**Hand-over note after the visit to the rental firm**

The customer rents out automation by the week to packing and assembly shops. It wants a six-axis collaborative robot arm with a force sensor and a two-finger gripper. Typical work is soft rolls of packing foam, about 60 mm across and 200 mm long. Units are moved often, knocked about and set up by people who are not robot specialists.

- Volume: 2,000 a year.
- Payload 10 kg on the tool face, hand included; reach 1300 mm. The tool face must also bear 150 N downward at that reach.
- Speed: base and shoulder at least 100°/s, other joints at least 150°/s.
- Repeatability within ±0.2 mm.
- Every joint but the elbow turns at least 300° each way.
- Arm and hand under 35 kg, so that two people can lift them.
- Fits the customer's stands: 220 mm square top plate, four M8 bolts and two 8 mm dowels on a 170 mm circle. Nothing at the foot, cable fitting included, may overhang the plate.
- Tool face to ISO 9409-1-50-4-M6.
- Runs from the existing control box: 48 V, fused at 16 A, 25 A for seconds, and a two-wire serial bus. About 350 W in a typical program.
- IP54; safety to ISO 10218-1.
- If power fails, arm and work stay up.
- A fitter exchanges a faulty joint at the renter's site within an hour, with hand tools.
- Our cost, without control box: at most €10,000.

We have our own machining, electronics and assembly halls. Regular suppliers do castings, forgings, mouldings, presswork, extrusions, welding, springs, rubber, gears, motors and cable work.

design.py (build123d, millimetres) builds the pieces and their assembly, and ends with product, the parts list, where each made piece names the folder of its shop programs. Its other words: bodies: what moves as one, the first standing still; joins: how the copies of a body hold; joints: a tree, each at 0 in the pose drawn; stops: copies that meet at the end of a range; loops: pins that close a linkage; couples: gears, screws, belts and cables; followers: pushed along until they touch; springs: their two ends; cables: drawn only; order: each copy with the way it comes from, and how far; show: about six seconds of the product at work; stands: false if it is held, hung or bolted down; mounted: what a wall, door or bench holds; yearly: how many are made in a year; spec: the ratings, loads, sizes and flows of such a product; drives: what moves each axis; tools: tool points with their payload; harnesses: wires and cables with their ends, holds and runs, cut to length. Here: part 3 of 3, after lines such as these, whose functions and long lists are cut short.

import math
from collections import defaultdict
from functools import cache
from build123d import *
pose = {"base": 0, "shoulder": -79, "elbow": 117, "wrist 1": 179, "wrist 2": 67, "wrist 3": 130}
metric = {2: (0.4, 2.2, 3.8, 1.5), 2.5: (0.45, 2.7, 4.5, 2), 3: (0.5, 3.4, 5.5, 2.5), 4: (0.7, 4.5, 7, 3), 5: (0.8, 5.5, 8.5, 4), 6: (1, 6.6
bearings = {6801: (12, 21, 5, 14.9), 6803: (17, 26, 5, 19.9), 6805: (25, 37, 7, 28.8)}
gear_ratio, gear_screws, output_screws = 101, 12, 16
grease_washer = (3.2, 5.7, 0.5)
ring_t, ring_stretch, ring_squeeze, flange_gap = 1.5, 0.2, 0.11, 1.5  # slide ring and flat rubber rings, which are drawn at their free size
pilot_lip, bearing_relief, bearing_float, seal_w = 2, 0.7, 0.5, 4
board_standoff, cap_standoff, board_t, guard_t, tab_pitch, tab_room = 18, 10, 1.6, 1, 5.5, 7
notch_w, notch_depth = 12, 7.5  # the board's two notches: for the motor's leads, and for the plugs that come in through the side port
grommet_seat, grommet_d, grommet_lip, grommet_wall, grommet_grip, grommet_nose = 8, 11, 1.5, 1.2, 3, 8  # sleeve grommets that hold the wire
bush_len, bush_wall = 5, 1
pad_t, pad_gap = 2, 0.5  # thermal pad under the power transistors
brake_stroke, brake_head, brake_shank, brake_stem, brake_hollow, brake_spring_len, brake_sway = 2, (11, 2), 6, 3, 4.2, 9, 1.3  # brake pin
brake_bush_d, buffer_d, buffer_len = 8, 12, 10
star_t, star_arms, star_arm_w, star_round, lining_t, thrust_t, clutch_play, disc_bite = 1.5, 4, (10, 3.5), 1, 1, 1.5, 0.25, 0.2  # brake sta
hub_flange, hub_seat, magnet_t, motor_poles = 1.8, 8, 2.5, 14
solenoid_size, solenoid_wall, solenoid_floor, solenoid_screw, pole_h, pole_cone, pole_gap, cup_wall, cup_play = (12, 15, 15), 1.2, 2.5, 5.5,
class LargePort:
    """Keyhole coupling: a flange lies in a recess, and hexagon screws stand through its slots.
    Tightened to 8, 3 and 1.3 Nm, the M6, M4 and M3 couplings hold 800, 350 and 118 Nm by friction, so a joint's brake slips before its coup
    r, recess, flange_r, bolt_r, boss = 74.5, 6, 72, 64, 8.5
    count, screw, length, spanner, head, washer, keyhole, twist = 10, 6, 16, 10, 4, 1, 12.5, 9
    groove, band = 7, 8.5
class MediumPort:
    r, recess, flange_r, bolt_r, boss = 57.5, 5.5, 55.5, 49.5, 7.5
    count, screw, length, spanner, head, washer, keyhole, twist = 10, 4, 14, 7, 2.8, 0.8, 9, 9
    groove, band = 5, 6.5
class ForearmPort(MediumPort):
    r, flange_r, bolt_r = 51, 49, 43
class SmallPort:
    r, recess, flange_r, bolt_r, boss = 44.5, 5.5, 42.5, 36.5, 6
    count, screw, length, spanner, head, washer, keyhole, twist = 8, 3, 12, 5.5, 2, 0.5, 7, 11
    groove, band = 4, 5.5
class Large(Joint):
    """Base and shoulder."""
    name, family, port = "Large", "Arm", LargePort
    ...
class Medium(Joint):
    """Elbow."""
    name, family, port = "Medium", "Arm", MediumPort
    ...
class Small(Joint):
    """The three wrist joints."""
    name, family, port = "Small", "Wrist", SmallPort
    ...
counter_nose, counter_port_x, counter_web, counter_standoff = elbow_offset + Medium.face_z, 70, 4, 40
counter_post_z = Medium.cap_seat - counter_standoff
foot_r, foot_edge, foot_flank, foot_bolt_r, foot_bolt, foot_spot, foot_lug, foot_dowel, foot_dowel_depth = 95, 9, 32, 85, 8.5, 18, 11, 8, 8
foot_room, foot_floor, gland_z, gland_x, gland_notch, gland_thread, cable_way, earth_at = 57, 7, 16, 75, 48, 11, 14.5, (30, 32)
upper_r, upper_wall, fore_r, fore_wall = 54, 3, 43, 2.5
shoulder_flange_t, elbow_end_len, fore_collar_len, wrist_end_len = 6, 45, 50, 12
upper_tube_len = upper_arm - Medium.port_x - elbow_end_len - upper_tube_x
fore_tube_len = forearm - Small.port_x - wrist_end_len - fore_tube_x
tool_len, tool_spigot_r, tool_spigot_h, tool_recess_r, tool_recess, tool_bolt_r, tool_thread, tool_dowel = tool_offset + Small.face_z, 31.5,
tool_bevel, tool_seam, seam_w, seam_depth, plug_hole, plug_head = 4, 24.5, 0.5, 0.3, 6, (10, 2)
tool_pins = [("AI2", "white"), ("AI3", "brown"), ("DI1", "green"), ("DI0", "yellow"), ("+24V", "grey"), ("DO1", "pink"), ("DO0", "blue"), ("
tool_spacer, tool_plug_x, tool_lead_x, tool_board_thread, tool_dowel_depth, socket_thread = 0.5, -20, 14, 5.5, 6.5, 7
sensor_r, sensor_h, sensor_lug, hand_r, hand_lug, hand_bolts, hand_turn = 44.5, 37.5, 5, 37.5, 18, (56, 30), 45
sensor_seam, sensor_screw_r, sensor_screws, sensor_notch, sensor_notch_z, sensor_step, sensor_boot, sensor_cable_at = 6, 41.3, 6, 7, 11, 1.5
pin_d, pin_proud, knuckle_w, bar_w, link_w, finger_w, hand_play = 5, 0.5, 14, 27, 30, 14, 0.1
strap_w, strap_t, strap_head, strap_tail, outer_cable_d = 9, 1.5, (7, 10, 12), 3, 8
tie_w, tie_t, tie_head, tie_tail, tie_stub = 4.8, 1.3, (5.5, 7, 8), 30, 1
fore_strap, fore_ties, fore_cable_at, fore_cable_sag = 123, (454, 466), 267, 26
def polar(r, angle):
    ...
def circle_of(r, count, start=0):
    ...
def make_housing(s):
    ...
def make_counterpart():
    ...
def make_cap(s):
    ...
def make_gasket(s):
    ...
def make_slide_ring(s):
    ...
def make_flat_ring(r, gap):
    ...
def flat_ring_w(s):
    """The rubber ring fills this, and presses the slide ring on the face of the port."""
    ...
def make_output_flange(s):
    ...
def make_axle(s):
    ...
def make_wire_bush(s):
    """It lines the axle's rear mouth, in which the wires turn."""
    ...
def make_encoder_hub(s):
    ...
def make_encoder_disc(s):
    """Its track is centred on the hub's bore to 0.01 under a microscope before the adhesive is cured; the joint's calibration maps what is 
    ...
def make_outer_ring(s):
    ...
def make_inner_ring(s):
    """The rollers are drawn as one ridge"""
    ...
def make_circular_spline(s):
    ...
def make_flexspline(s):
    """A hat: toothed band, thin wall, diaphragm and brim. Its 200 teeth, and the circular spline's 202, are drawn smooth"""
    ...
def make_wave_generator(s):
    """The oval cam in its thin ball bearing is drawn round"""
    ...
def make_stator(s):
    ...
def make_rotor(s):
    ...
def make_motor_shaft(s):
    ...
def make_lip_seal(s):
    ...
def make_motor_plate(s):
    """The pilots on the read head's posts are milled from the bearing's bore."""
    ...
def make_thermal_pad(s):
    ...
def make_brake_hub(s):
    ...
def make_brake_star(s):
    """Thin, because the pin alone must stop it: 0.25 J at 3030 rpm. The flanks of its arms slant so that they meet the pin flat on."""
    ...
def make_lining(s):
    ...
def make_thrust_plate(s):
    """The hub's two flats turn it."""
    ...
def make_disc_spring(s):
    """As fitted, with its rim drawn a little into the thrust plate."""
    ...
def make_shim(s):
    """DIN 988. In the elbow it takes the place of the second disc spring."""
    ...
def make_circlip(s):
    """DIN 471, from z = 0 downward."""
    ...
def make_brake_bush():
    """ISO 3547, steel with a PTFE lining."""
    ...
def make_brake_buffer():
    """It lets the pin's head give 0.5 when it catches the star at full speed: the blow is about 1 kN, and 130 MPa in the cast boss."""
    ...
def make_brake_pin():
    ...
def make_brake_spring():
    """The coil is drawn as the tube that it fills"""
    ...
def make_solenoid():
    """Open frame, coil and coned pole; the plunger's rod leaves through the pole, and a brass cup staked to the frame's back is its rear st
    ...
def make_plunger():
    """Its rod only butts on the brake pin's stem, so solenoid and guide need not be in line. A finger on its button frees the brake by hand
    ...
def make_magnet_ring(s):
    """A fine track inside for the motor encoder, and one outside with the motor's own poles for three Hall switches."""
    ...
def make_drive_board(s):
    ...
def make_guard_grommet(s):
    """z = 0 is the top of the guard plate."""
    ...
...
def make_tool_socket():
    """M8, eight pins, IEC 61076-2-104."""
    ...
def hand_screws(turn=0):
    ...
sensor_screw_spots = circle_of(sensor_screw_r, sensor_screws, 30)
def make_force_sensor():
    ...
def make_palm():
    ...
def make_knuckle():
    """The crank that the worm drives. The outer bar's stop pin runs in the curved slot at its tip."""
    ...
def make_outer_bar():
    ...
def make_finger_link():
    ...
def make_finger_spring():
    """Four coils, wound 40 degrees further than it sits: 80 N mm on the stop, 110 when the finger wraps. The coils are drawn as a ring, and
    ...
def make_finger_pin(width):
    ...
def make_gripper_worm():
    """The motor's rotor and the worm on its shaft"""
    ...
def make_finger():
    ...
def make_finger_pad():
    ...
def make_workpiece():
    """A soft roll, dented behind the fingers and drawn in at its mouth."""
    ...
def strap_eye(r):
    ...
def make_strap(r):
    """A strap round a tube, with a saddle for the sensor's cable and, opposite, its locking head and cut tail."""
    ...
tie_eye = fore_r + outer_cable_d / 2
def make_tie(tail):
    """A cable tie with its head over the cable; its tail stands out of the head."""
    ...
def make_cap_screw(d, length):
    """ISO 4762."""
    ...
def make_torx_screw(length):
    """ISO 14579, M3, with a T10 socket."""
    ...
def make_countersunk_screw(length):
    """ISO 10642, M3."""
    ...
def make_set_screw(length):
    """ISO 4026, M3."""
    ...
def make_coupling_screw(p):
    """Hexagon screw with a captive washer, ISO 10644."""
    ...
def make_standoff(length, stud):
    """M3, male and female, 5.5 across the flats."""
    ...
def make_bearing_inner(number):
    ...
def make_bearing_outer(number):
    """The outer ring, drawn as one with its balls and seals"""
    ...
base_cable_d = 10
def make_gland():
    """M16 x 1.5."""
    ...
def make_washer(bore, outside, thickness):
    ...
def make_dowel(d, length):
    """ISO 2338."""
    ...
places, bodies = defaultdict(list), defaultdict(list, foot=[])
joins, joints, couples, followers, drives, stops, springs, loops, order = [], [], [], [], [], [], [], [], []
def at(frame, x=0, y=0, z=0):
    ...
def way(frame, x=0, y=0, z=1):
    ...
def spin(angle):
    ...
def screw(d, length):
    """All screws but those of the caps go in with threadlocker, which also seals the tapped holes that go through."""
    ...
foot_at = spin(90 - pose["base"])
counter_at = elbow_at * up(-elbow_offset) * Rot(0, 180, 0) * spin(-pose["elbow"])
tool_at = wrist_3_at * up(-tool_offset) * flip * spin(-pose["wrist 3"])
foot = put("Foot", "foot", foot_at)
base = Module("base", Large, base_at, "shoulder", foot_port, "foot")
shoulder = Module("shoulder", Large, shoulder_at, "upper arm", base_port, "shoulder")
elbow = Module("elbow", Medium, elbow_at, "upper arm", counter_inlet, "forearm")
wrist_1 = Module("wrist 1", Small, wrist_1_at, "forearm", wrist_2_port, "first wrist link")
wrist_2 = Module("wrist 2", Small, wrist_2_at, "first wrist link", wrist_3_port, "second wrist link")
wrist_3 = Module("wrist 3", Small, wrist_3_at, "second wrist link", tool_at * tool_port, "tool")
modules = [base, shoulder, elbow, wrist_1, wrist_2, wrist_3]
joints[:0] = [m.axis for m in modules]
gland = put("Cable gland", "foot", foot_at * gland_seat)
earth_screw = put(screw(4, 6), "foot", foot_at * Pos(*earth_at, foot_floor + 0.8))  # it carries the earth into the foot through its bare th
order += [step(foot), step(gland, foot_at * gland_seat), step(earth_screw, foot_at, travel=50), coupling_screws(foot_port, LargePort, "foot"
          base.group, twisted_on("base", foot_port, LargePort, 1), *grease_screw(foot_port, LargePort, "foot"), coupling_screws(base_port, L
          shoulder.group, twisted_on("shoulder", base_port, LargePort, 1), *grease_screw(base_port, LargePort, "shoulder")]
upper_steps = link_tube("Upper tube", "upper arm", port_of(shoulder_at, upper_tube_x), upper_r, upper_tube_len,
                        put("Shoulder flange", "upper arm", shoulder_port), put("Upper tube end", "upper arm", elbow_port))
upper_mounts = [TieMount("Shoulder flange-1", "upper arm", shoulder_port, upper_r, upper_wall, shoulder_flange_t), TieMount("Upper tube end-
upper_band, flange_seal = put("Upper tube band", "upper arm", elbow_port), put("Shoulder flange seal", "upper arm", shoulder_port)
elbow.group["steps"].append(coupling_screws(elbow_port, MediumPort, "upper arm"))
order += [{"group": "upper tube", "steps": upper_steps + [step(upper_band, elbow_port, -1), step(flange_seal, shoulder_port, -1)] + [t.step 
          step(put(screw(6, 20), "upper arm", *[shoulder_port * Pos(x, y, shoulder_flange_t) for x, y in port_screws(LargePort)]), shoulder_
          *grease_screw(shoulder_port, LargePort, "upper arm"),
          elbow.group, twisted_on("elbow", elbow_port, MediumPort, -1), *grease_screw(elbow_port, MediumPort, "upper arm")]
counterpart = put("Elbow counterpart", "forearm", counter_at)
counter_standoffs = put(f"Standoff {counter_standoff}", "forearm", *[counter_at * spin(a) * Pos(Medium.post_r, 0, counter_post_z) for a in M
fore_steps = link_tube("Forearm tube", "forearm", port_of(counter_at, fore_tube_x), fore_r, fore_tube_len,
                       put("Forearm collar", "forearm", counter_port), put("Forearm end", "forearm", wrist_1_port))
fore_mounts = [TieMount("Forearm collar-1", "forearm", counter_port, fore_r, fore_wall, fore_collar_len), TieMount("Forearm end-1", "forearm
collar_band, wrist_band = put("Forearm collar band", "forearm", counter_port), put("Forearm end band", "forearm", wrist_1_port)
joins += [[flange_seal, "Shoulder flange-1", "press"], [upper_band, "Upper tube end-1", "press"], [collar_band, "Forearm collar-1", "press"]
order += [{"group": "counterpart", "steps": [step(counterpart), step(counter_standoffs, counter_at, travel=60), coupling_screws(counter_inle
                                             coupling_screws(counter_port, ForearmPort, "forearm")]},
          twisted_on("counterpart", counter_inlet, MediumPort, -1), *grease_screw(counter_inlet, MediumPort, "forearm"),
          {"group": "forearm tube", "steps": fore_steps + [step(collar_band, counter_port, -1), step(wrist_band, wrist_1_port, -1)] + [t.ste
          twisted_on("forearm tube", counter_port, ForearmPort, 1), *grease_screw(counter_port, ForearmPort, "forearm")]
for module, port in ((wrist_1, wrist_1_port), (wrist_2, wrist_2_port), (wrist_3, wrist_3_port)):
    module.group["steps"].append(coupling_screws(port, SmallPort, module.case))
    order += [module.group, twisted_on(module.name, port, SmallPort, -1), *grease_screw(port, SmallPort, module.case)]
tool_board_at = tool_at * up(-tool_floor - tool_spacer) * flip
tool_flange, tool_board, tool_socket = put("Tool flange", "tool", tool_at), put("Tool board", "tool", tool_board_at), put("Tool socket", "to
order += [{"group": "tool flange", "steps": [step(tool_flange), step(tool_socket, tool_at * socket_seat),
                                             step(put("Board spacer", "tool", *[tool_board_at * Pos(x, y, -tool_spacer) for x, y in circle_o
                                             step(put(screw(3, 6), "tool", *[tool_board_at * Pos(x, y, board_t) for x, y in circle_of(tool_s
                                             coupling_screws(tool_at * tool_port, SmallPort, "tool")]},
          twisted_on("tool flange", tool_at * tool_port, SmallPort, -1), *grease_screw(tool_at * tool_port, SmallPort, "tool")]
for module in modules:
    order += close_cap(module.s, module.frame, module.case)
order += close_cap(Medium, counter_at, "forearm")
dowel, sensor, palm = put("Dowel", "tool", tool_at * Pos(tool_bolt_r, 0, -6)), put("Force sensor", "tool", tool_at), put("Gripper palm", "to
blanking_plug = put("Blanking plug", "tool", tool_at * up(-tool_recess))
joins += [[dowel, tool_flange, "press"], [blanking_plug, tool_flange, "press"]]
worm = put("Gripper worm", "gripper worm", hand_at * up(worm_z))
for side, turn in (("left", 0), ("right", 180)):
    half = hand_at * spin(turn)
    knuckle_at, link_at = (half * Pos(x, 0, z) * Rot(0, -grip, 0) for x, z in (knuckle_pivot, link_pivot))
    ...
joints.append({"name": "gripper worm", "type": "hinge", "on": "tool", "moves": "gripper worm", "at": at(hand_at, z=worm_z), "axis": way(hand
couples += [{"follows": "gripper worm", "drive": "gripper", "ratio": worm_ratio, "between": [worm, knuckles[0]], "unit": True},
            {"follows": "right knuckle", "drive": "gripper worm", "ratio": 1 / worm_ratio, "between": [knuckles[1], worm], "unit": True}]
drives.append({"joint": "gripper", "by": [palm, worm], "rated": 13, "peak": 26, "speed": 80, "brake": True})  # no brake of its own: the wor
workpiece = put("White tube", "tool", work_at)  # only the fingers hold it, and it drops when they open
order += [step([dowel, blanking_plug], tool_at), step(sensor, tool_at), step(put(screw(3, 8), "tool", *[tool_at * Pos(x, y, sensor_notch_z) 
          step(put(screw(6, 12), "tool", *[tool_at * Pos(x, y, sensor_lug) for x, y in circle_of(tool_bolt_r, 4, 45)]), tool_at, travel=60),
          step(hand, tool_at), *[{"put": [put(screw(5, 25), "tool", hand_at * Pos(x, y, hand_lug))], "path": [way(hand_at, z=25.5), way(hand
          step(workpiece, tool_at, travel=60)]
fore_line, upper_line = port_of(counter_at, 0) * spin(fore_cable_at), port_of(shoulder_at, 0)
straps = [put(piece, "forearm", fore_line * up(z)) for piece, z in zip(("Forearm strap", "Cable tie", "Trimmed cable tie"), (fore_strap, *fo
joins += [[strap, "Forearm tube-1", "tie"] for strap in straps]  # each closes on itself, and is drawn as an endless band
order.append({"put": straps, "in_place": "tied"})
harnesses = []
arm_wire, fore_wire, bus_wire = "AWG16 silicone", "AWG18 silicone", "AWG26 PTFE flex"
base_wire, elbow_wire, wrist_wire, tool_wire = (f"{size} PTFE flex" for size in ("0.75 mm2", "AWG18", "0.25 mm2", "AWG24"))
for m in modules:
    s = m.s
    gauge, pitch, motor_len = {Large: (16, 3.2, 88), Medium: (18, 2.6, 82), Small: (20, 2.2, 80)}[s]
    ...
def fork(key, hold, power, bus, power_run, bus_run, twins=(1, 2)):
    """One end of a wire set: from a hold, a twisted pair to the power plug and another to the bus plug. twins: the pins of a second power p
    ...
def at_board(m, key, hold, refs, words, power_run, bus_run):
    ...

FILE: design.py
def at_guard(m):
    """Out of the guard plate's grommet and over it in two bows. The crimped contacts are threaded through the axle, and their housings clicked on."""
    s = m.s
    power_len, bus_len = {Large: (60, 66), Medium: (46, 52), Small: (45, 46)}[s]
    hold = {"by": m.guard_grommet, "at": at(m.frame, z=s.guard_z + guard_t + grommet_nose - grommet_grip / 2), "along": way(m.frame)}
    bow = lambda socket: at(m.frame, socket[0] / 2, socket[1] / 2, s.guard_z + 14)
    return at_board(m, "guard", hold, ("J2", "J4"), {"fitted_in_place": True}, [power_len, bow(s.axle_power)], [bus_len, bow(s.axle_bus)]) | {"net": s.axle_net}


def at_port(m, key, hold, after, power_len, bus_len):
    """In through the side port and up through the board's notch."""
    s, x = m.s, m.s.board_r - notch_depth / 2
    way_in = lambda socket, y: [at(m.frame, x + 2, y, s.board_z - 4), at(m.frame, x, y, s.board_top + 6), at(m.frame, (x + socket[0]) / 2, socket[1] / 2, s.board_top + 26)]
    return at_board(m, key, hold, ("J1", "J3"), {"after": after}, [power_len, *way_in(s.port_power, 2.5)], [bus_len, *way_in(s.port_bus, -3)])


def at_pair(key, hold, frame, body, after, mate, power_run, bus_run):
    """Half of an inline pair of power and bus plugs; its wires leave along the frame's x."""
    ends = [{"by": plug, "at": at(frame, y=y), "out": way(frame, 1, 0, 0), "row": way(frame, 0, 1, 0), "body": body, "after": after, "mates": f"{mate} {what}"}
            for what, plug, y in (("power", "XT60", 0), ("bus", "JST SM 2", 14))]
    return fork(key, hold, *ends, power_run, bus_run)


def at_front(m):
    return {"by": m.axle_grommet, "at": at(m.frame, z=m.s.front_z - m.s.axle_nose + grommet_grip / 2), "along": way(m.frame)}


def on_mount(t):
    return {"tie": t.copy, "at": at(t.frame, z=tie_mount[2] + 3), "along": way(t.frame, 0, 1, 0)}


def wire_set(name, after, first, second, run, power_wire, amps, pairs=1):
    """One or two red and black power pairs and a white and black bus pair, twisted all along the run."""
    plus = ">".join(dict.fromkeys(end.get("net", "+48V") for end in (first, second)))
    power = [(plus, f"{power_wire} red", amps / pairs), ("GND", f"{power_wire} black", amps / pairs)]
    wires = power + [("BUS_A", f"{bus_wire} white", 0.05), ("BUS_B", f"{bus_wire} black", 0.05)] + power * (pairs - 1)
    harnesses.append({"name": name, "after": after, "ends": first["ends"] | second["ends"], "holds": first["holds"] | second["holds"],
                      "runs": first["runs"] + second["runs"] + ([{"via": run, "cover": "twisted"}] if run else []),
                      "wires": [[net, a, b, size, load] for (net, size, load), a, b in zip(wires, first["pins"], second["pins"])]})
    return harnesses[-1]


def joint_wires(m, far, power_wire, amps, onward=()):
    s = m.s
    run = ["guard", {Large: 186, Medium: 146, Small: 118}[s], at(m.frame, z=s.board_top), at(m.frame, z=s.spline_z), "front", *onward]
    wires = wire_set(f"{m.name.capitalize()} wires", m.guard_grommet, at_guard(m), far, run, power_wire, amps, 2 if s is Large else 1)
    wires["holds"]["front"] = at_front(m)


def lone(key, end):
    return {"ends": {key: end}, "holds": {}, "runs": [], "pins": [f"{key}.{pin}" for pin in (1, 2, 3, 4)]}


# The cable goes into the open foot, where its earth lug is screwed down and its plugs are put on. The base joint's plugs meet them before it is lowered.
inlet, foot_pair = foot_at * gland_seat, foot_at * Pos(-5, -36, foot_floor + 4.5)
supply = wire_set("Base cable", gland, lone("jacket", {"by": "strip", "at": at(inlet, z=-20), "along": way(inlet, z=-1)}),
                  at_pair("jacket", None, foot_pair, "foot", "@base", "Base wires.front", [64], [60]), None, "2.5 mm2 flex", Large.onward_amps)
for plug in ("jacket power", "jacket bus"):
    supply["ends"][plug]["fitted_in_place"] = True
# The cable runs on for 6 m to its plug at the control box; here it ends open
supply["ends"] |= {"box": {"by": "open", "at": at(foot_at, gland_x + 180, 0, base_cable_d / 2), "out": way(inlet, z=-1)},
                   "earth": {"on": earth_screw, "by": "ring M4", "at": at(foot_at, *earth_at, foot_floor), "out": way(foot_at, 0, -1, 0), "row": way(foot_at), "after": earth_screw}}
supply["holds"]["gland"] = {"by": gland, "at": at(inlet, z=21), "along": way(inlet)}
supply["runs"] += [["box", 159.6, "gland", 41, "jacket"], ["jacket", 40, "earth"]]
supply["wires"] += [["PE", "jacket.5", "earth.1", f"{arm_wire} green-yellow"], ["PE", "jacket.6", "earth.1", f"{bus_wire} green-yellow"]]  # the earth core, and the screen's sleeved drain wire
supply["cables"] = [{"kind": "3x2.5 and 2x0.14 screened robot cable", "d": base_cable_d, "from": "box", "to": "jacket",
                     "cores": [["+48V", "1", "1", "red", Large.onward_amps], ["GND", "2", "2", "black", Large.onward_amps], ["BUS_A", "3", "3", "white 0.14 mm2", 0.05], ["BUS_B", "4", "4", "black 0.14 mm2", 0.05],
                               ["PE", "5", "5", "green-yellow", 0], ["PE", "6", "6", "green-yellow 0.14 mm2", 0]]}]

turned_back = Rot(0, 180, 0)
joint_wires(base, at_pair("front", None, foot_pair * turned_back, "foot", "@base", "Base cable.jacket",
                          [135, at(foot_at, -14, 24, 11), at(foot_at, -46, 4, 12)], [115, at(foot_at, -24, 14, 18), at(foot_at, -44, -6, 22)]), base_wire, Large.onward_amps)
joint_wires(shoulder, at_port(base, "front", None, "@shoulder", 110, 110), base_wire, Large.onward_amps)
wire_set("Upper arm wires", upper_mounts[1].copy, at_port(shoulder, "near", on_mount(upper_mounts[0]), "@upper tube", 105, 110), at_port(elbow, "far", on_mount(upper_mounts[1]), "@elbow", 145, 145),
         ["near", 390, "far"], arm_wire, Large.onward_amps)

# Under the counterpart's cap the elbow's wires meet the forearm's; each set is tied to a standoff beside its plugs.
elbow_pair = counter_at * Pos(-22, 0, counter_post_z + 32) * spin(270)
on_standoff = lambda k: {"tie": counter_standoffs[k], "at": at(counter_at, *polar(Medium.post_r - 5.5, Medium.posts[k]), counter_post_z + 6), "along": way(counter_at), "after": "@forearm tube"}
joint_wires(elbow, at_pair("post", on_standoff(2), elbow_pair, "forearm", "@forearm tube", "Forearm wires.post", [38], [50]), elbow_wire, Medium.onward_amps, [95, "post"])
fore = wire_set("Forearm wires", fore_mounts[1].copy, at_pair("post", on_standoff(1), elbow_pair * turned_back, "forearm", "@forearm tube", "Elbow wires.post", [38], [50]),
                at_port(wrist_1, "far", on_mount(fore_mounts[1]), "@wrist 1", 105, 110), ["post", 200, at(counter_at, 0, 12, -2), "near", 370, "far"], fore_wire, Medium.onward_amps)
fore["holds"]["near"] = on_mount(fore_mounts[0])
joint_wires(wrist_1, at_port(wrist_2, "front", None, "@wrist 2", 76, 82), wrist_wire, Small.onward_amps)
joint_wires(wrist_2, at_port(wrist_3, "front", None, "@wrist 3", 76, 82), tool_wire, 3.1)
joint_wires(wrist_3, lone("tool", {"board": tool_board, "ref": "J1"}), tool_wire, 0.4, [85, at(tool_board_at, 8, -18, 7), at(tool_board_at, 22, 0, 9), at(tool_board_at, 8, 14, 7), "tool"])  # a loop, to be plugged before the flange goes on

socket_at = tool_at * socket_seat
harnesses.append({"name": "Tool socket leads", "after": tool_board,
                  "ends": {"socket": {"on": tool_socket, "by": "lead", "at": at(socket_at, z=-10), "out": way(socket_at, z=-1), "row": way(socket_at, 0, 1, 0), "pitch": 0.8}, "plug": {"board": tool_board, "ref": "J2", "fitted_in_place": True}},
                  "runs": [["socket", 13, "plug"]], "wires": [[net, f"socket.{k}", f"plug.{k}", f"AWG28 {colour}", 0.6 if net in ("+24V", "GND") else 0.05] for k, (net, colour) in enumerate(tool_pins, 1)]})
harnesses.append({"name": "Gripper lead",
                  "ends": {"plug": {"on": tool_socket, "by": "M8 8", "at": at(socket_at, z=10), "out": way(socket_at), "exit": way(tool_at)},
                           "palm": {"on": palm, "by": "lead", "at": at(tool_at, hand_r, 0, sensor_h + 6), "out": way(tool_at, 1, 0, 0)}},
                  "runs": [["plug", 75, "palm"]], "cables": [{"kind": "8x0.14 sensor cable", "d": 4, "from": "plug", "to": "palm", "amps": 0.6}]})

# It carries 24 V and the sensor's bus to the control box, and is drawn without its cores and plugs
sensor_side = tool_at * spin(sensor_cable_at)
cables = [{"d": outer_cable_d, "finish": "black rubber", "through": [
    ["foot", [180, 260, outer_cable_d / 2], [0, -1, 0]], ["foot", [168, 150, 80], [-0.15, -0.4, 1]],
    ["upper arm", at(upper_line, -66, 70, 190), way(upper_line, -0.15, -0.1, 1)], ["upper arm", at(upper_line, -70, 70, 335), way(upper_line, 0.25, 0, 1)],
    ["upper arm", at(upper_line, -25, 70, 440), way(upper_line, 0.1, 0, 1)], ["forearm", at(counter_at, -55, 45, 10), way(counter_at, 0.6, 0.8, 0.1)],
    *[["forearm", at(fore_line, *polar(r, angle), z), way(fore_line)]
      for r, angle, z in ((strap_eye(fore_r), 0, fore_strap), (strap_eye(fore_r), -2, 180), (strap_eye(fore_r), fore_cable_sag, 310), *[(tie_eye, 0, z) for z in fore_ties])],
    ["forearm", at(fore_line, *polar(51, 35), 498), way(fore_line, *polar(1, 125), 0.4)], ["forearm", at(fore_line, *polar(56, 98), 510), way(fore_line, *polar(1, 183), 0.3)],
    ["first wrist link", [45, -520, 215], [0.7, -0.3, -0.65]],
    ["tool", at(sensor_side, sensor_r + sensor_boot, 0, sensor_seam), way(sensor_side, -1, 0, 0)]]}]


def copies(name, piece):
    return [spot * piece for spot in places[name]]


if __name__ == "__main__":
    assembly = Compound(children=[
        *copies("Foot", make_foot()),  # Foot
        *copies("Cable gland", make_gland()),  # Cable gland
        *copies("Large housing", make_housing(Large)),  # Large housing
        *copies("Large cap", make_cap(Large)),  # Large cap

        *copies("Large cap gasket", make_gasket(Large)),  # Large cap gasket
        *copies("Large slide ring", make_slide_ring(Large)),  # Large slide ring
        *copies("Large flat ring", make_flat_ring(Large.r, flat_ring_w(Large))),  # Large flat ring
        *copies("Large output flange", make_output_flange(Large)),  # Large output flange
        *copies("Large hollow axle", make_axle(Large)),  # Large hollow axle
        *copies("Large circular spline", make_circular_spline(Large)),  # Large circular spline
        *copies("Large flexspline", make_flexspline(Large)),  # Large flexspline
        *copies("Large wave generator", make_wave_generator(Large)),  # Large wave generator
        *copies("Large roller bearing inner ring", make_inner_ring(Large)),  # Large roller bearing inner ring
        *copies("Large roller bearing outer ring", make_outer_ring(Large)),  # Large roller bearing outer ring
        *copies("Large stator", make_stator(Large)),  # Large stator
        *copies("Large rotor", make_rotor(Large)),  # Large rotor
        *copies("Large motor shaft", make_motor_shaft(Large)),  # Large motor shaft
        *copies("Large motor plate", make_motor_plate(Large)),  # Large motor plate
        *copies("Large thermal pad", make_thermal_pad(Large)),  # Large thermal pad
        *copies("Large drive board", make_drive_board(Large)),  # Large drive board
        *copies("Large guard plate", make_guard_plate(Large)),  # Large guard plate
        *copies("Medium housing", make_housing(Medium)),  # Medium housing
        *copies("Medium cap", make_cap(Medium)),  # Medium cap
        *copies("Medium cap gasket", make_gasket(Medium)),  # Medium cap gasket
        *copies("Medium slide ring", make_slide_ring(Medium)),  # Medium slide ring
        *copies("Medium flat ring", make_flat_ring(Medium.r, flat_ring_w(Medium))),  # Medium flat ring
        *copies("Medium output flange", make_output_flange(Medium)),  # Medium output flange
        *copies("Medium hollow axle", make_axle(Medium)),  # Medium hollow axle
        *copies("Medium circular spline", make_circular_spline(Medium)),  # Medium circular spline
        *copies("Medium flexspline", make_flexspline(Medium)),  # Medium flexspline
        *copies("Medium wave generator", make_wave_generator(Medium)),  # Medium wave generator
        *copies("Medium roller bearing inner ring", make_inner_ring(Medium)),  # Medium roller bearing inner ring
        *copies("Medium roller bearing outer ring", make_outer_ring(Medium)),  # Medium roller bearing outer ring
        *copies("Medium stator", make_stator(Medium)),  # Medium stator
        *copies("Medium rotor", make_rotor(Medium)),  # Medium rotor
        *copies("Medium motor shaft", make_motor_shaft(Medium)),  # Medium motor shaft
        *copies("Medium motor plate", make_motor_plate(Medium)),  # Medium motor plate
        *copies("Medium thermal pad", make_thermal_pad(Medium)),  # Medium thermal pad
        *copies("Medium drive board", make_drive_board(Medium)),  # Medium drive board
        *copies("Medium guard plate", make_guard_plate(Medium)),  # Medium guard plate
        *copies("Small housing", make_housing(Small)),  # Small housing
        *copies("Small cap", make_cap(Small)),  # Small cap
        *copies("Small cap gasket", make_gasket(Small)),  # Small cap gasket
        *copies("Small slide ring", make_slide_ring(Small)),  # Small slide ring
        *copies("Small flat ring", make_flat_ring(Small.r, flat_ring_w(Small))),  # Small flat ring
        *copies("Small output flange", make_output_flange(Small)),  # Small output flange
        *copies("Small hollow axle", make_axle(Small)),  # Small hollow axle
        *copies("Small circular spline", make_circular_spline(Small)),  # Small circular spline
        *copies("Small flexspline", make_flexspline(Small)),  # Small flexspline
        *copies("Small wave generator", make_wave_generator(Small)),  # Small wave generator
        *copies("Small roller bearing inner ring", make_inner_ring(Small)),  # Small roller bearing inner ring
        *copies("Small roller bearing outer ring", make_outer_ring(Small)),  # Small roller bearing outer ring
        *copies("Small stator", make_stator(Small)),  # Small stator
        *copies("Small rotor", make_rotor(Small)),  # Small rotor
        *copies("Small motor shaft", make_motor_shaft(Small)),  # Small motor shaft
        *copies("Small motor plate", make_motor_plate(Small)),  # Small motor plate
        *copies("Small thermal pad", make_thermal_pad(Small)),  # Small thermal pad
        *copies("Small drive board", make_drive_board(Small)),  # Small drive board
        *copies("Small guard plate", make_guard_plate(Small)),  # Small guard plate
        *copies("Arm lip seal", make_lip_seal(Large)),  # Arm lip seal
        *copies("Arm brake hub", make_brake_hub(Large)),  # Arm brake hub
        *copies("Arm brake star", make_brake_star(Large)),  # Arm brake star
        *copies("Arm encoder magnet ring", make_magnet_ring(Large)),  # Arm encoder magnet ring
        *copies("Arm encoder hub", make_encoder_hub(Large)),  # Arm encoder hub
        *copies("Arm encoder disc", make_encoder_disc(Large)),  # Arm encoder disc
        *copies("Wrist lip seal", make_lip_seal(Small)),  # Wrist lip seal
        *copies("Wrist brake hub", make_brake_hub(Small)),  # Wrist brake hub
        *copies("Wrist brake star", make_brake_star(Small)),  # Wrist brake star
        *copies("Wrist encoder magnet ring", make_magnet_ring(Small)),  # Wrist encoder magnet ring
        *copies("Wrist encoder hub", make_encoder_hub(Small)),  # Wrist encoder hub
        *copies("Wrist encoder disc", make_encoder_disc(Small)),  # Wrist encoder disc
        *copies("Arm brake lining", make_lining(Large)),  # Arm brake lining
        *copies("Arm thrust plate", make_thrust_plate(Large)),  # Arm thrust plate
        *copies("Arm disc spring", make_disc_spring(Large)),  # Arm disc spring
        *copies("Arm circlip", make_circlip(Large)),  # Arm circlip
        *copies("Arm wire bush", make_wire_bush(Large)),  # Arm wire bush
        *copies("Wrist brake lining", make_lining(Small)),  # Wrist brake lining
        *copies("Wrist thrust plate", make_thrust_plate(Small)),  # Wrist thrust plate
        *copies("Wrist disc spring", make_disc_spring(Small)),  # Wrist disc spring
        *copies("Wrist circlip", make_circlip(Small)),  # Wrist circlip
        *copies("Wrist wire bush", make_wire_bush(Small)),  # Wrist wire bush
        *copies("Brake shim", make_shim(Medium)),  # Brake shim
        *copies("Brake pin", make_brake_pin()),  # Brake pin
        *copies("Brake bush", make_brake_bush()),  # Brake bush
        *copies("Brake buffer", make_brake_buffer()),  # Brake buffer
        *copies("Brake spring", make_brake_spring()),  # Brake spring
        *copies("Brake solenoid", make_solenoid()),  # Brake solenoid
        *copies("Solenoid plunger", make_plunger()),  # Solenoid plunger
        *copies("Arm encoder read head", make_read_head(Large)),  # Arm encoder read head
        *copies("Wrist encoder read head", make_read_head(Small)),  # Wrist encoder read head
        *copies("Large guard grommet", make_guard_grommet(Large)),  # Large guard grommet
        *copies("Large axle grommet", make_axle_grommet(Large)),  # Large axle grommet
        *copies("Medium guard grommet", make_guard_grommet(Medium)),  # Medium guard grommet
        *copies("Medium axle grommet", make_axle_grommet(Medium)),  # Medium axle grommet
        *copies("Small guard grommet", make_guard_grommet(Small)),  # Small guard grommet
        *copies("Small axle grommet", make_axle_grommet(Small)),  # Small axle grommet
        *copies("Tie mount", make_tie_mount()),  # Tie mount
        *copies("Shoulder flange", make_shoulder_flange()),  # Shoulder flange
        *copies("Shoulder flange seal", make_flat_ring(LargePort.r, flange_gap)),  # Shoulder flange seal
        *copies("Upper tube", make_tube(upper_r, upper_wall, upper_tube_len)),  # Upper tube
        *copies("Upper tube end", make_tube_end(MediumPort, upper_r, upper_wall, elbow_end_len)),  # Upper tube end
        *copies("Upper tube band", make_flat_ring(MediumPort.r, MediumPort.band)),  # Upper tube band
        *copies("Elbow counterpart", make_counterpart()),  # Elbow counterpart
        *copies("Forearm collar", make_tube_end(ForearmPort, fore_r, fore_wall, fore_collar_len)),  # Forearm collar
        *copies("Forearm collar band", make_flat_ring(ForearmPort.r, ForearmPort.band)),  # Forearm collar band
        *copies("Forearm tube", make_tube(fore_r, fore_wall, fore_tube_len)),  # Forearm tube
        *copies("Forearm end", make_tube_end(SmallPort, fore_r, fore_wall, wrist_end_len)),  # Forearm end
        *copies("Forearm end band", make_flat_ring(SmallPort.r, SmallPort.band)),  # Forearm end band
        *copies("Tool flange", make_tool_flange()),  # Tool flange
        *copies("Tool board", make_tool_board()),  # Tool board
        *copies("Tool socket", make_tool_socket()),  # Tool socket
        *copies("Force sensor", make_force_sensor()),  # Force sensor
        *copies("Gripper palm", make_palm()),  # Gripper palm
        *copies("Gripper worm", make_gripper_worm()),  # Gripper worm
        *copies("Gripper knuckle", make_knuckle()),  # Gripper knuckle
        *copies("Gripper outer bar", make_outer_bar()),  # Gripper outer bar
        *copies("Gripper spring", make_finger_spring()),  # Gripper spring
        *copies("Gripper bar pin", make_finger_pin(bar_w)),  # Gripper bar pin
        *copies("Gripper link", make_finger_link()),  # Gripper link
        *copies("Gripper link pin", make_finger_pin(link_w)),  # Gripper link pin
        *copies("Gripper finger", make_finger()),  # Gripper finger
        *copies("Gripper pad", make_finger_pad()),  # Gripper pad
        *copies("White tube", make_workpiece()),  # White tube
        *copies("Forearm strap", make_strap(fore_r)),  # Forearm strap
        *copies("Cable tie", make_tie(tie_tail)),  # Cable tie
        *copies("Trimmed cable tie", make_tie(tie_stub)),  # Trimmed cable tie
        *copies("Board spacer", make_washer(3.2, 7, tool_spacer)),  # Board spacer
        *copies("Sealing washer", make_washer(*grease_washer)),  # Sealing washer
        *copies("Blanking plug", make_blanking_plug()),  # Blanking plug
        *copies("Dowel", make_dowel(tool_dowel, 12)),  # Dowel
        *copies("Set screw", make_set_screw(5)),  # Set screw
        *copies("Torx screw", make_torx_screw(8)),  # Torx screw
        *copies("Tube screw", make_countersunk_screw(6)),  # Tube screw
        *copies("Bearing 6801 inner ring", make_bearing_inner(6801)),  # Bearing 6801 inner ring
        *copies("Bearing 6801 outer ring", make_bearing_outer(6801)),  # Bearing 6801 outer ring
        *copies("Bearing 6803 inner ring", make_bearing_inner(6803)),  # Bearing 6803 inner ring
        *copies("Bearing 6803 outer ring", make_bearing_outer(6803)),  # Bearing 6803 outer ring
        *copies("Bearing 6805 inner ring", make_bearing_inner(6805)),  # Bearing 6805 inner ring
        *copies("Bearing 6805 outer ring", make_bearing_outer(6805)),  # Bearing 6805 outer ring
        *copies("Coupling screw M6", make_coupling_screw(LargePort)),  # Coupling screw M6
        *copies("Coupling screw M4", make_coupling_screw(MediumPort)),  # Coupling screw M4
        *copies("Coupling screw M3", make_coupling_screw(SmallPort)),  # Coupling screw M3
        *copies("Screw M2x4", make_cap_screw(2, 4)),  # Screw M2x4
        *copies("Screw M2.5x16", make_cap_screw(2.5, 16)),  # Screw M2.5x16
        *copies("Screw M3x6", make_cap_screw(3, 6)),  # Screw M3x6
        *copies("Screw M3x8", make_cap_screw(3, 8)),  # Screw M3x8
        *copies("Screw M3x20", make_cap_screw(3, 20)),  # Screw M3x20
        *copies("Screw M3x25", make_cap_screw(3, 25)),  # Screw M3x25
        *copies("Screw M4x6", make_cap_screw(4, 6)),  # Screw M4x6
        *copies("Screw M4x25", make_cap_screw(4, 25)),  # Screw M4x25
        *copies("Screw M4x30", make_cap_screw(4, 30)),  # Screw M4x30
        *copies("Screw M5x25", make_cap_screw(5, 25)),  # Screw M5x25
        *copies("Screw M5x30", make_cap_screw(5, 30)),  # Screw M5x30
        *copies("Screw M5x40", make_cap_screw(5, 40)),  # Screw M5x40
        *copies("Screw M6x12", make_cap_screw(6, 12)),  # Screw M6x12
        *copies("Screw M6x20", make_cap_screw(6, 20)),  # Screw M6x20
        *copies("Standoff 10", make_standoff(10, 6)),  # Standoff 10
        *copies("Standoff 16", make_standoff(16, 6)),  # Standoff 16
        *copies("Standoff 18", make_standoff(18, 10)),  # Standoff 18
        *copies("Standoff 25", make_standoff(25, 6)),  # Standoff 25
        *copies("Standoff 40", make_standoff(40, 6)),  # Standoff 40
    ])


# ---------------------------------------------------------------- list of pieces

def made(material, finish, *names):
    return {name: {"folder": name.lower().replace(" ", "_"), "material": material, "finish": finish} for name in names}


def bought(name, material, finish, grams, threads=None):
    return {"bought": name, "material": material, "finish": finish, "grams": grams} | ({"threads": threads} if threads else {})


def thread(male, d, start, end, spots=((0, 0),), pitch=None):
    return [{"male": male, "d": d, "pitch": pitch or metric[d][0], "from": [x, y, start], "to": [x, y, end]} for x, y in spots]


def each_size(name):
    return [f"{s.name} {name}" for s in (Large, Medium, Small)]


def each_family(name):
    return [f"{s.family} {name}" for s in (Large, Small)]


pieces = {
    **made("aluminium A380", "#75767a paint", *each_size("housing"), "Elbow counterpart"),
    **made("aluminium A380", "aluminium", *each_size("motor plate")),
    **made("ABS", "#9cc5de plastic", *each_size("cap")),
    **made("foam", "black rubber", *each_size("cap gasket")),
    **made("rubber NBR", "black rubber", *each_size("flat ring"), "Shoulder flange seal", "Upper tube band", "Forearm collar band", "Forearm end band"),
    **made("PTFE", "white plastic", *each_size("slide ring")),
    **made("aluminium 6061-T6", "aluminium", "Foot", "Shoulder flange", "Upper tube", "Upper tube end", "Forearm collar", "Forearm tube", "Forearm end", "Tool flange",
           *each_size("hollow axle"), *each_family("encoder hub")),
    **made("aluminium 7075-T6", "aluminium", *each_size("output flange")),
    **made("aluminium 5052-H32", "aluminium", *each_size("guard plate")),
    **made("alloy steel 42CrMo4", "steel", *each_size("motor shaft"), "Brake pin"),
    **made("free-cutting steel 11SMnPb30", "steel", *each_family("brake hub")),
    **made("steel C45", "blackened steel", *each_family("brake star"), *each_family("thrust plate")),
    **made("spring steel", "steel", "Brake spring"),
    **made("FR4", "green plastic", *each_size("drive board"), "Tool board"),
}

# Gear units: grams of outer ring, inner ring, circular spline, flexspline and wave generator. Motors: rating, grams of stator and rotor.
# A joint's rated torque is at most its motor's, times 101, at 75% efficiency; its peak is the controller's limit.
for s, gear_grams, rating, motor_grams in ((Large, (960, 980, 360, 290, 360), "3.65 Nm rated 6 Nm peak 2050 rpm", (1450, 330)),
                                           (Medium, (440, 450, 165, 130, 145), "1.8 Nm rated 4 Nm peak 3050 rpm", (480, 160)),
                                           (Small, (220, 195, 65, 75, 55), "0.45 Nm rated 1.1 Nm peak 3900 rpm", (230, 40))):
    unit = f"high-torque hat-type strain wave reducer size {s.gear}, 100:1, with crossed roller bearing"
    for part, grams in zip(("roller bearing outer ring", "roller bearing inner ring", "circular spline", "flexspline", "wave generator"), gear_grams):
        tapped_holes = thread(False, s.screw, 0, 2.6 * s.screw, circle_of(s.spline_bolt_r, output_screws, 180 / output_screws)) if "inner" in part else None
        pieces[f"{s.name} {part}"] = bought(unit, "bearing steel 100Cr6", "steel", grams, tapped_holes)
    for part, finish, grams in zip(("stator", "rotor"), ("copper", "blackened steel"), motor_grams):
        pieces[f"{s.name} {part}"] = bought(f"frameless servo motor {2 * s.stator_r:g} x {s.stack}, {motor_poles} poles, 48 V, {rating} {s.motor_amps} A", "electrical steel M400-50A", finish, grams)
    pieces[f"{s.name} thermal pad"] = bought(f"self-adhesive thermal gap pad {s.sink[0]} x {s.sink[1]} x {pad_t}", "silicone", "grey rubber", 2)
    pieces[f"{s.name} guard grommet"] = bought(f"rubber sleeve grommet, bore {s.grommet_bore}, for a hole of {grommet_seat} in {guard_t}", "rubber EPDM", "black rubber", 0.4)
    pieces[f"{s.name} axle grommet"] = bought(f"rubber sleeve grommet, bore {s.grommet_bore}, to plug a tube of {s.axle_bore}", "rubber EPDM", "black rubber", 0.4 if s is Small else 1.2)
for s, grams in ((Large, (5, 8.5, 4, 1.4, 4.6, 3.3, 0.4)), (Small, (3, 5, 2, 0.8, 1.9, 1.3, 0.2))):
    pieces[f"{s.family} lip seal"] = bought(f"shaft lip seal {s.seal[0]} x {s.seal[1]} x {seal_w}", "rubber NBR", "black rubber", grams[0])
    pieces[f"{s.family} encoder magnet ring"] = bought(f"multipole encoder magnet ring {s.hub_d} x {2 * s.magnet_r:g} with a {motor_poles}-pole commutation track", "ferrite", "dark grey plastic", grams[1])
    pieces[f"{s.family} encoder disc"] = bought(f"absolute code disc {2 * s.disc_r}, chrome on glass", "glass", "chrome", grams[2])
    pieces[f"{s.family} encoder read head"] = bought(f"absolute optical read head for the {2 * s.disc_r} disc, 18 bit, SPI, 5 V, with leads", "PC", "#4e3d33 plastic", 4)
    pieces[f"{s.family} brake lining"] = bought(f"friction washer for dry slip clutches {s.star_seat} x {2 * s.star_root} x {lining_t}, friction 0.4", "phenolic laminate", "#5a4632 plastic", grams[3])
    pieces[f"{s.family} disc spring"] = bought("disc spring for ball bearings {} x {} x {}, free height {}, {} N".format(*s.disc_spring), "spring steel", "blackened steel", grams[4]) | {"flexible": True}
    pieces[f"{s.family} circlip"] = bought("circlip DIN 471 {} x {}".format(*s.circlip), "spring steel", "blackened steel", grams[5]) | {"flexible": True}
    pieces[f"{s.family} wire bush"] = bought(f"flanged nylon cable bush {s.axle_bore - 2 * bush_wall} x {s.axle_bore} x {bush_len}", "PA6", "black plastic", grams[6])
pieces["Brake shim"] = bought(f"shim ring DIN 988 {Medium.circlip[0]} x 42 x {Medium.shim_t}", "spring steel", "steel", 2.7)
pieces["Brake bush"] = bought(f"plain bush ISO 3547 {brake_shank} x {brake_bush_d} x {buffer_len}, PTFE-lined", "steel DC01", "steel", 1.6)
pieces["Brake buffer"] = bought(f"polyurethane buffer sleeve {brake_bush_d} x {buffer_d} x {buffer_len}, 95 Shore A", "TPU", "#c8902a rubber", 0.7)
pieces["Tie mount"] = bought("self-adhesive cable tie mount {} x {}".format(*tie_mount), "PA6", "white plastic", 0.3)
for p, grams in ((LargePort, 7), (MediumPort, 2.5), (SmallPort, 1.2)):
    pieces[f"Coupling screw M{p.screw}"] = bought(f"hexagon screw with captive washer ISO 10644 M{p.screw} x {p.length}, class 10.9, zinc flake", "alloy steel 42CrMo4", "steel", grams, thread(True, p.screw, 0, p.washer - p.length))
for length in (board_standoff, Large.guard_standoff, Small.guard_standoff, cap_standoff, counter_standoff):
    stud = 10 if length == board_standoff else 6
    pieces[f"Standoff {length}"] = bought(f"hexagon standoff M3 x {length}, male and female", "brass C360", "nickel", round(0.22 * length, 1), thread(True, 3, 0, -stud) + thread(False, 3, length, length - 7.5))
pieces |= {name: {"bought": "ISO4762 " + name.split()[1]} for name in places if name.startswith("Screw M")}
for outside_screw in (screw(3, 8), screw(6, 20)):
    pieces[outside_screw]["finish"] = "steel"
pieces |= {f"Bearing {number} {ring} ring": {"bought": f"BEARING {number}"} for number in bearings for ring in ("inner", "outer")}
solenoid_name, gripper_name = "open-frame push solenoid 12 V 2 W with captive plunger, 3.6 N at 2.3 mm on a 48 V pulse", "two-finger electric gripper 85 mm, 24 V, with motor and worm gearbox"
pieces |= {
    "Brake solenoid": bought(solenoid_name, "steel DC01", "#2456b0 plastic", 13, thread(False, 2, 0, solenoid_floor, [(0, solenoid_screw), (0, -solenoid_screw)])),
    "Solenoid plunger": bought(solenoid_name, "free-cutting steel 11SMnPb30", "steel", 2.3),
    "Tool socket": bought("M8 panel socket, 8 pins, 30 V 1.5 A, with leads", "brass C360", "nickel", 5, thread(True, 8, 0, -5, pitch=1)),
    "Cable gland": {"bought": "GLAND M16"},
    "Board spacer": {"bought": "NYLON M3"},
    "Set screw": {"bought": "ISO4026 M3x5"},
    "Tube screw": {"bought": "ISO10642 M3x6", "finish": "steel"},
    "Torx screw": bought("hexalobular socket head screw ISO 14579 M3 x 8", "stainless steel 304", "steel", 0.8, thread(True, 3, 0, -8)),
    "Sealing washer": bought("aluminium sealing washer {} x {} x {}".format(*grease_washer), "aluminium 5052-H32", "aluminium", 0.03),
    "Blanking plug": bought(f"push-in blanking plug for a hole of {plug_hole}", "PA6", "white plastic", 0.3),
    "Dowel": {"bought": f"ISO2338 {tool_dowel}x12"},
    "Force sensor": bought("six-axis force and torque sensor 300 N, 24 V", "aluminium 6061-T6", "black paint", 300,
                           thread(False, 5, sensor_h, sensor_h - 9, hand_screws(hand_turn)) + thread(False, 3, sensor_notch_z, sensor_notch_z - 9, sensor_screw_spots)),
    "Gripper palm": bought(gripper_name, "aluminium 6061-T6", "black paint", 590),
    "Gripper worm": bought(gripper_name, "steel C45", "steel", 70),
    "Gripper knuckle": bought(gripper_name, "aluminium 6061-T6", "black paint", 22),
    "Gripper outer bar": bought(gripper_name, "aluminium 6061-T6", "black paint", 26),
    "Gripper spring": bought(gripper_name, "stainless spring steel 301", "steel", 0.8) | {"flexible": True},
    "Gripper bar pin": bought(gripper_name, "stainless steel 420", "steel", 4.2),
    "Gripper link": bought(gripper_name, "aluminium 6061-T6", "#2b2c30 paint", 40),
    "Gripper link pin": bought(gripper_name, "stainless steel 420", "steel", 4.7),
    "Gripper finger": bought(gripper_name, "aluminium 6061-T6", "black paint", 24),
    "Gripper pad": bought(gripper_name, "silicone", "grey rubber", 1.4),
    "White tube": bought("roll of packing foam 60 x 200", "foam", "white plastic", 15) | {"prop": True},
    "Cable tie": bought(f"cable tie {tie_w} x 330", "PA6", "black plastic", 2.5) | {"flexible": True},
    "Trimmed cable tie": bought(f"cable tie {tie_w} x 330, its tail cut off", "PA6", "black plastic", 2.3) | {"flexible": True},
    "Forearm strap": bought(f"cable strap {strap_w} x 330 with saddle", "PA6", "black plastic", 5) | {"flexible": True},
}

arm_grams, hand_grams = 28900, 1200

product = {
    "name": "Six-axis collaborative robot arm",
    "yearly": 2000,
    "pieces": pieces,
    "bodies": bodies,
    "joins": joins,
    "joints": joints,
    "loops": loops,
    "couples": couples,
    "followers": followers,
    "stops": stops,
    "springs": springs,
    "drives": drives,
    "tools": [{"on": tool_flange, "at": at(tool_at), "payload_kg": 10}],
    "harnesses": harnesses,
    "cables": cables,
    "order": order,
    "show": [{"move": {"base": -40, "shoulder": -20, "elbow": 10, "wrist 1": 45, "wrist 2": 23}, "seconds": 1.2},
             {"move": {"base": 45, "shoulder": 20, "elbow": -35, "wrist 1": 65, "wrist 2": 23, "wrist 3": -85}, "seconds": 1.6},
             {"move": {"base": 10, "shoulder": 20, "elbow": -158, "wrist 1": 80, "wrist 2": -45, "wrist 3": 45}, "seconds": 1.7},
             {"move": {name: 0 for name in pose}, "seconds": 2}],
    "stands": False,
    "mounted": [foot],
    "spec": {"grams": arm_grams + hand_grams, "volts": 48, "watts": 350, "ip": 54, "mates": [[foot, f"PCD {2 * foot_bolt_r}"], [tool_flange, f"PCD {2 * tool_bolt_r}"]],
             "loads": [{"on": tool_flange, "newtons": 150, "way": [0, 0, -1]}]},  # the payload, lifted at half a g
}
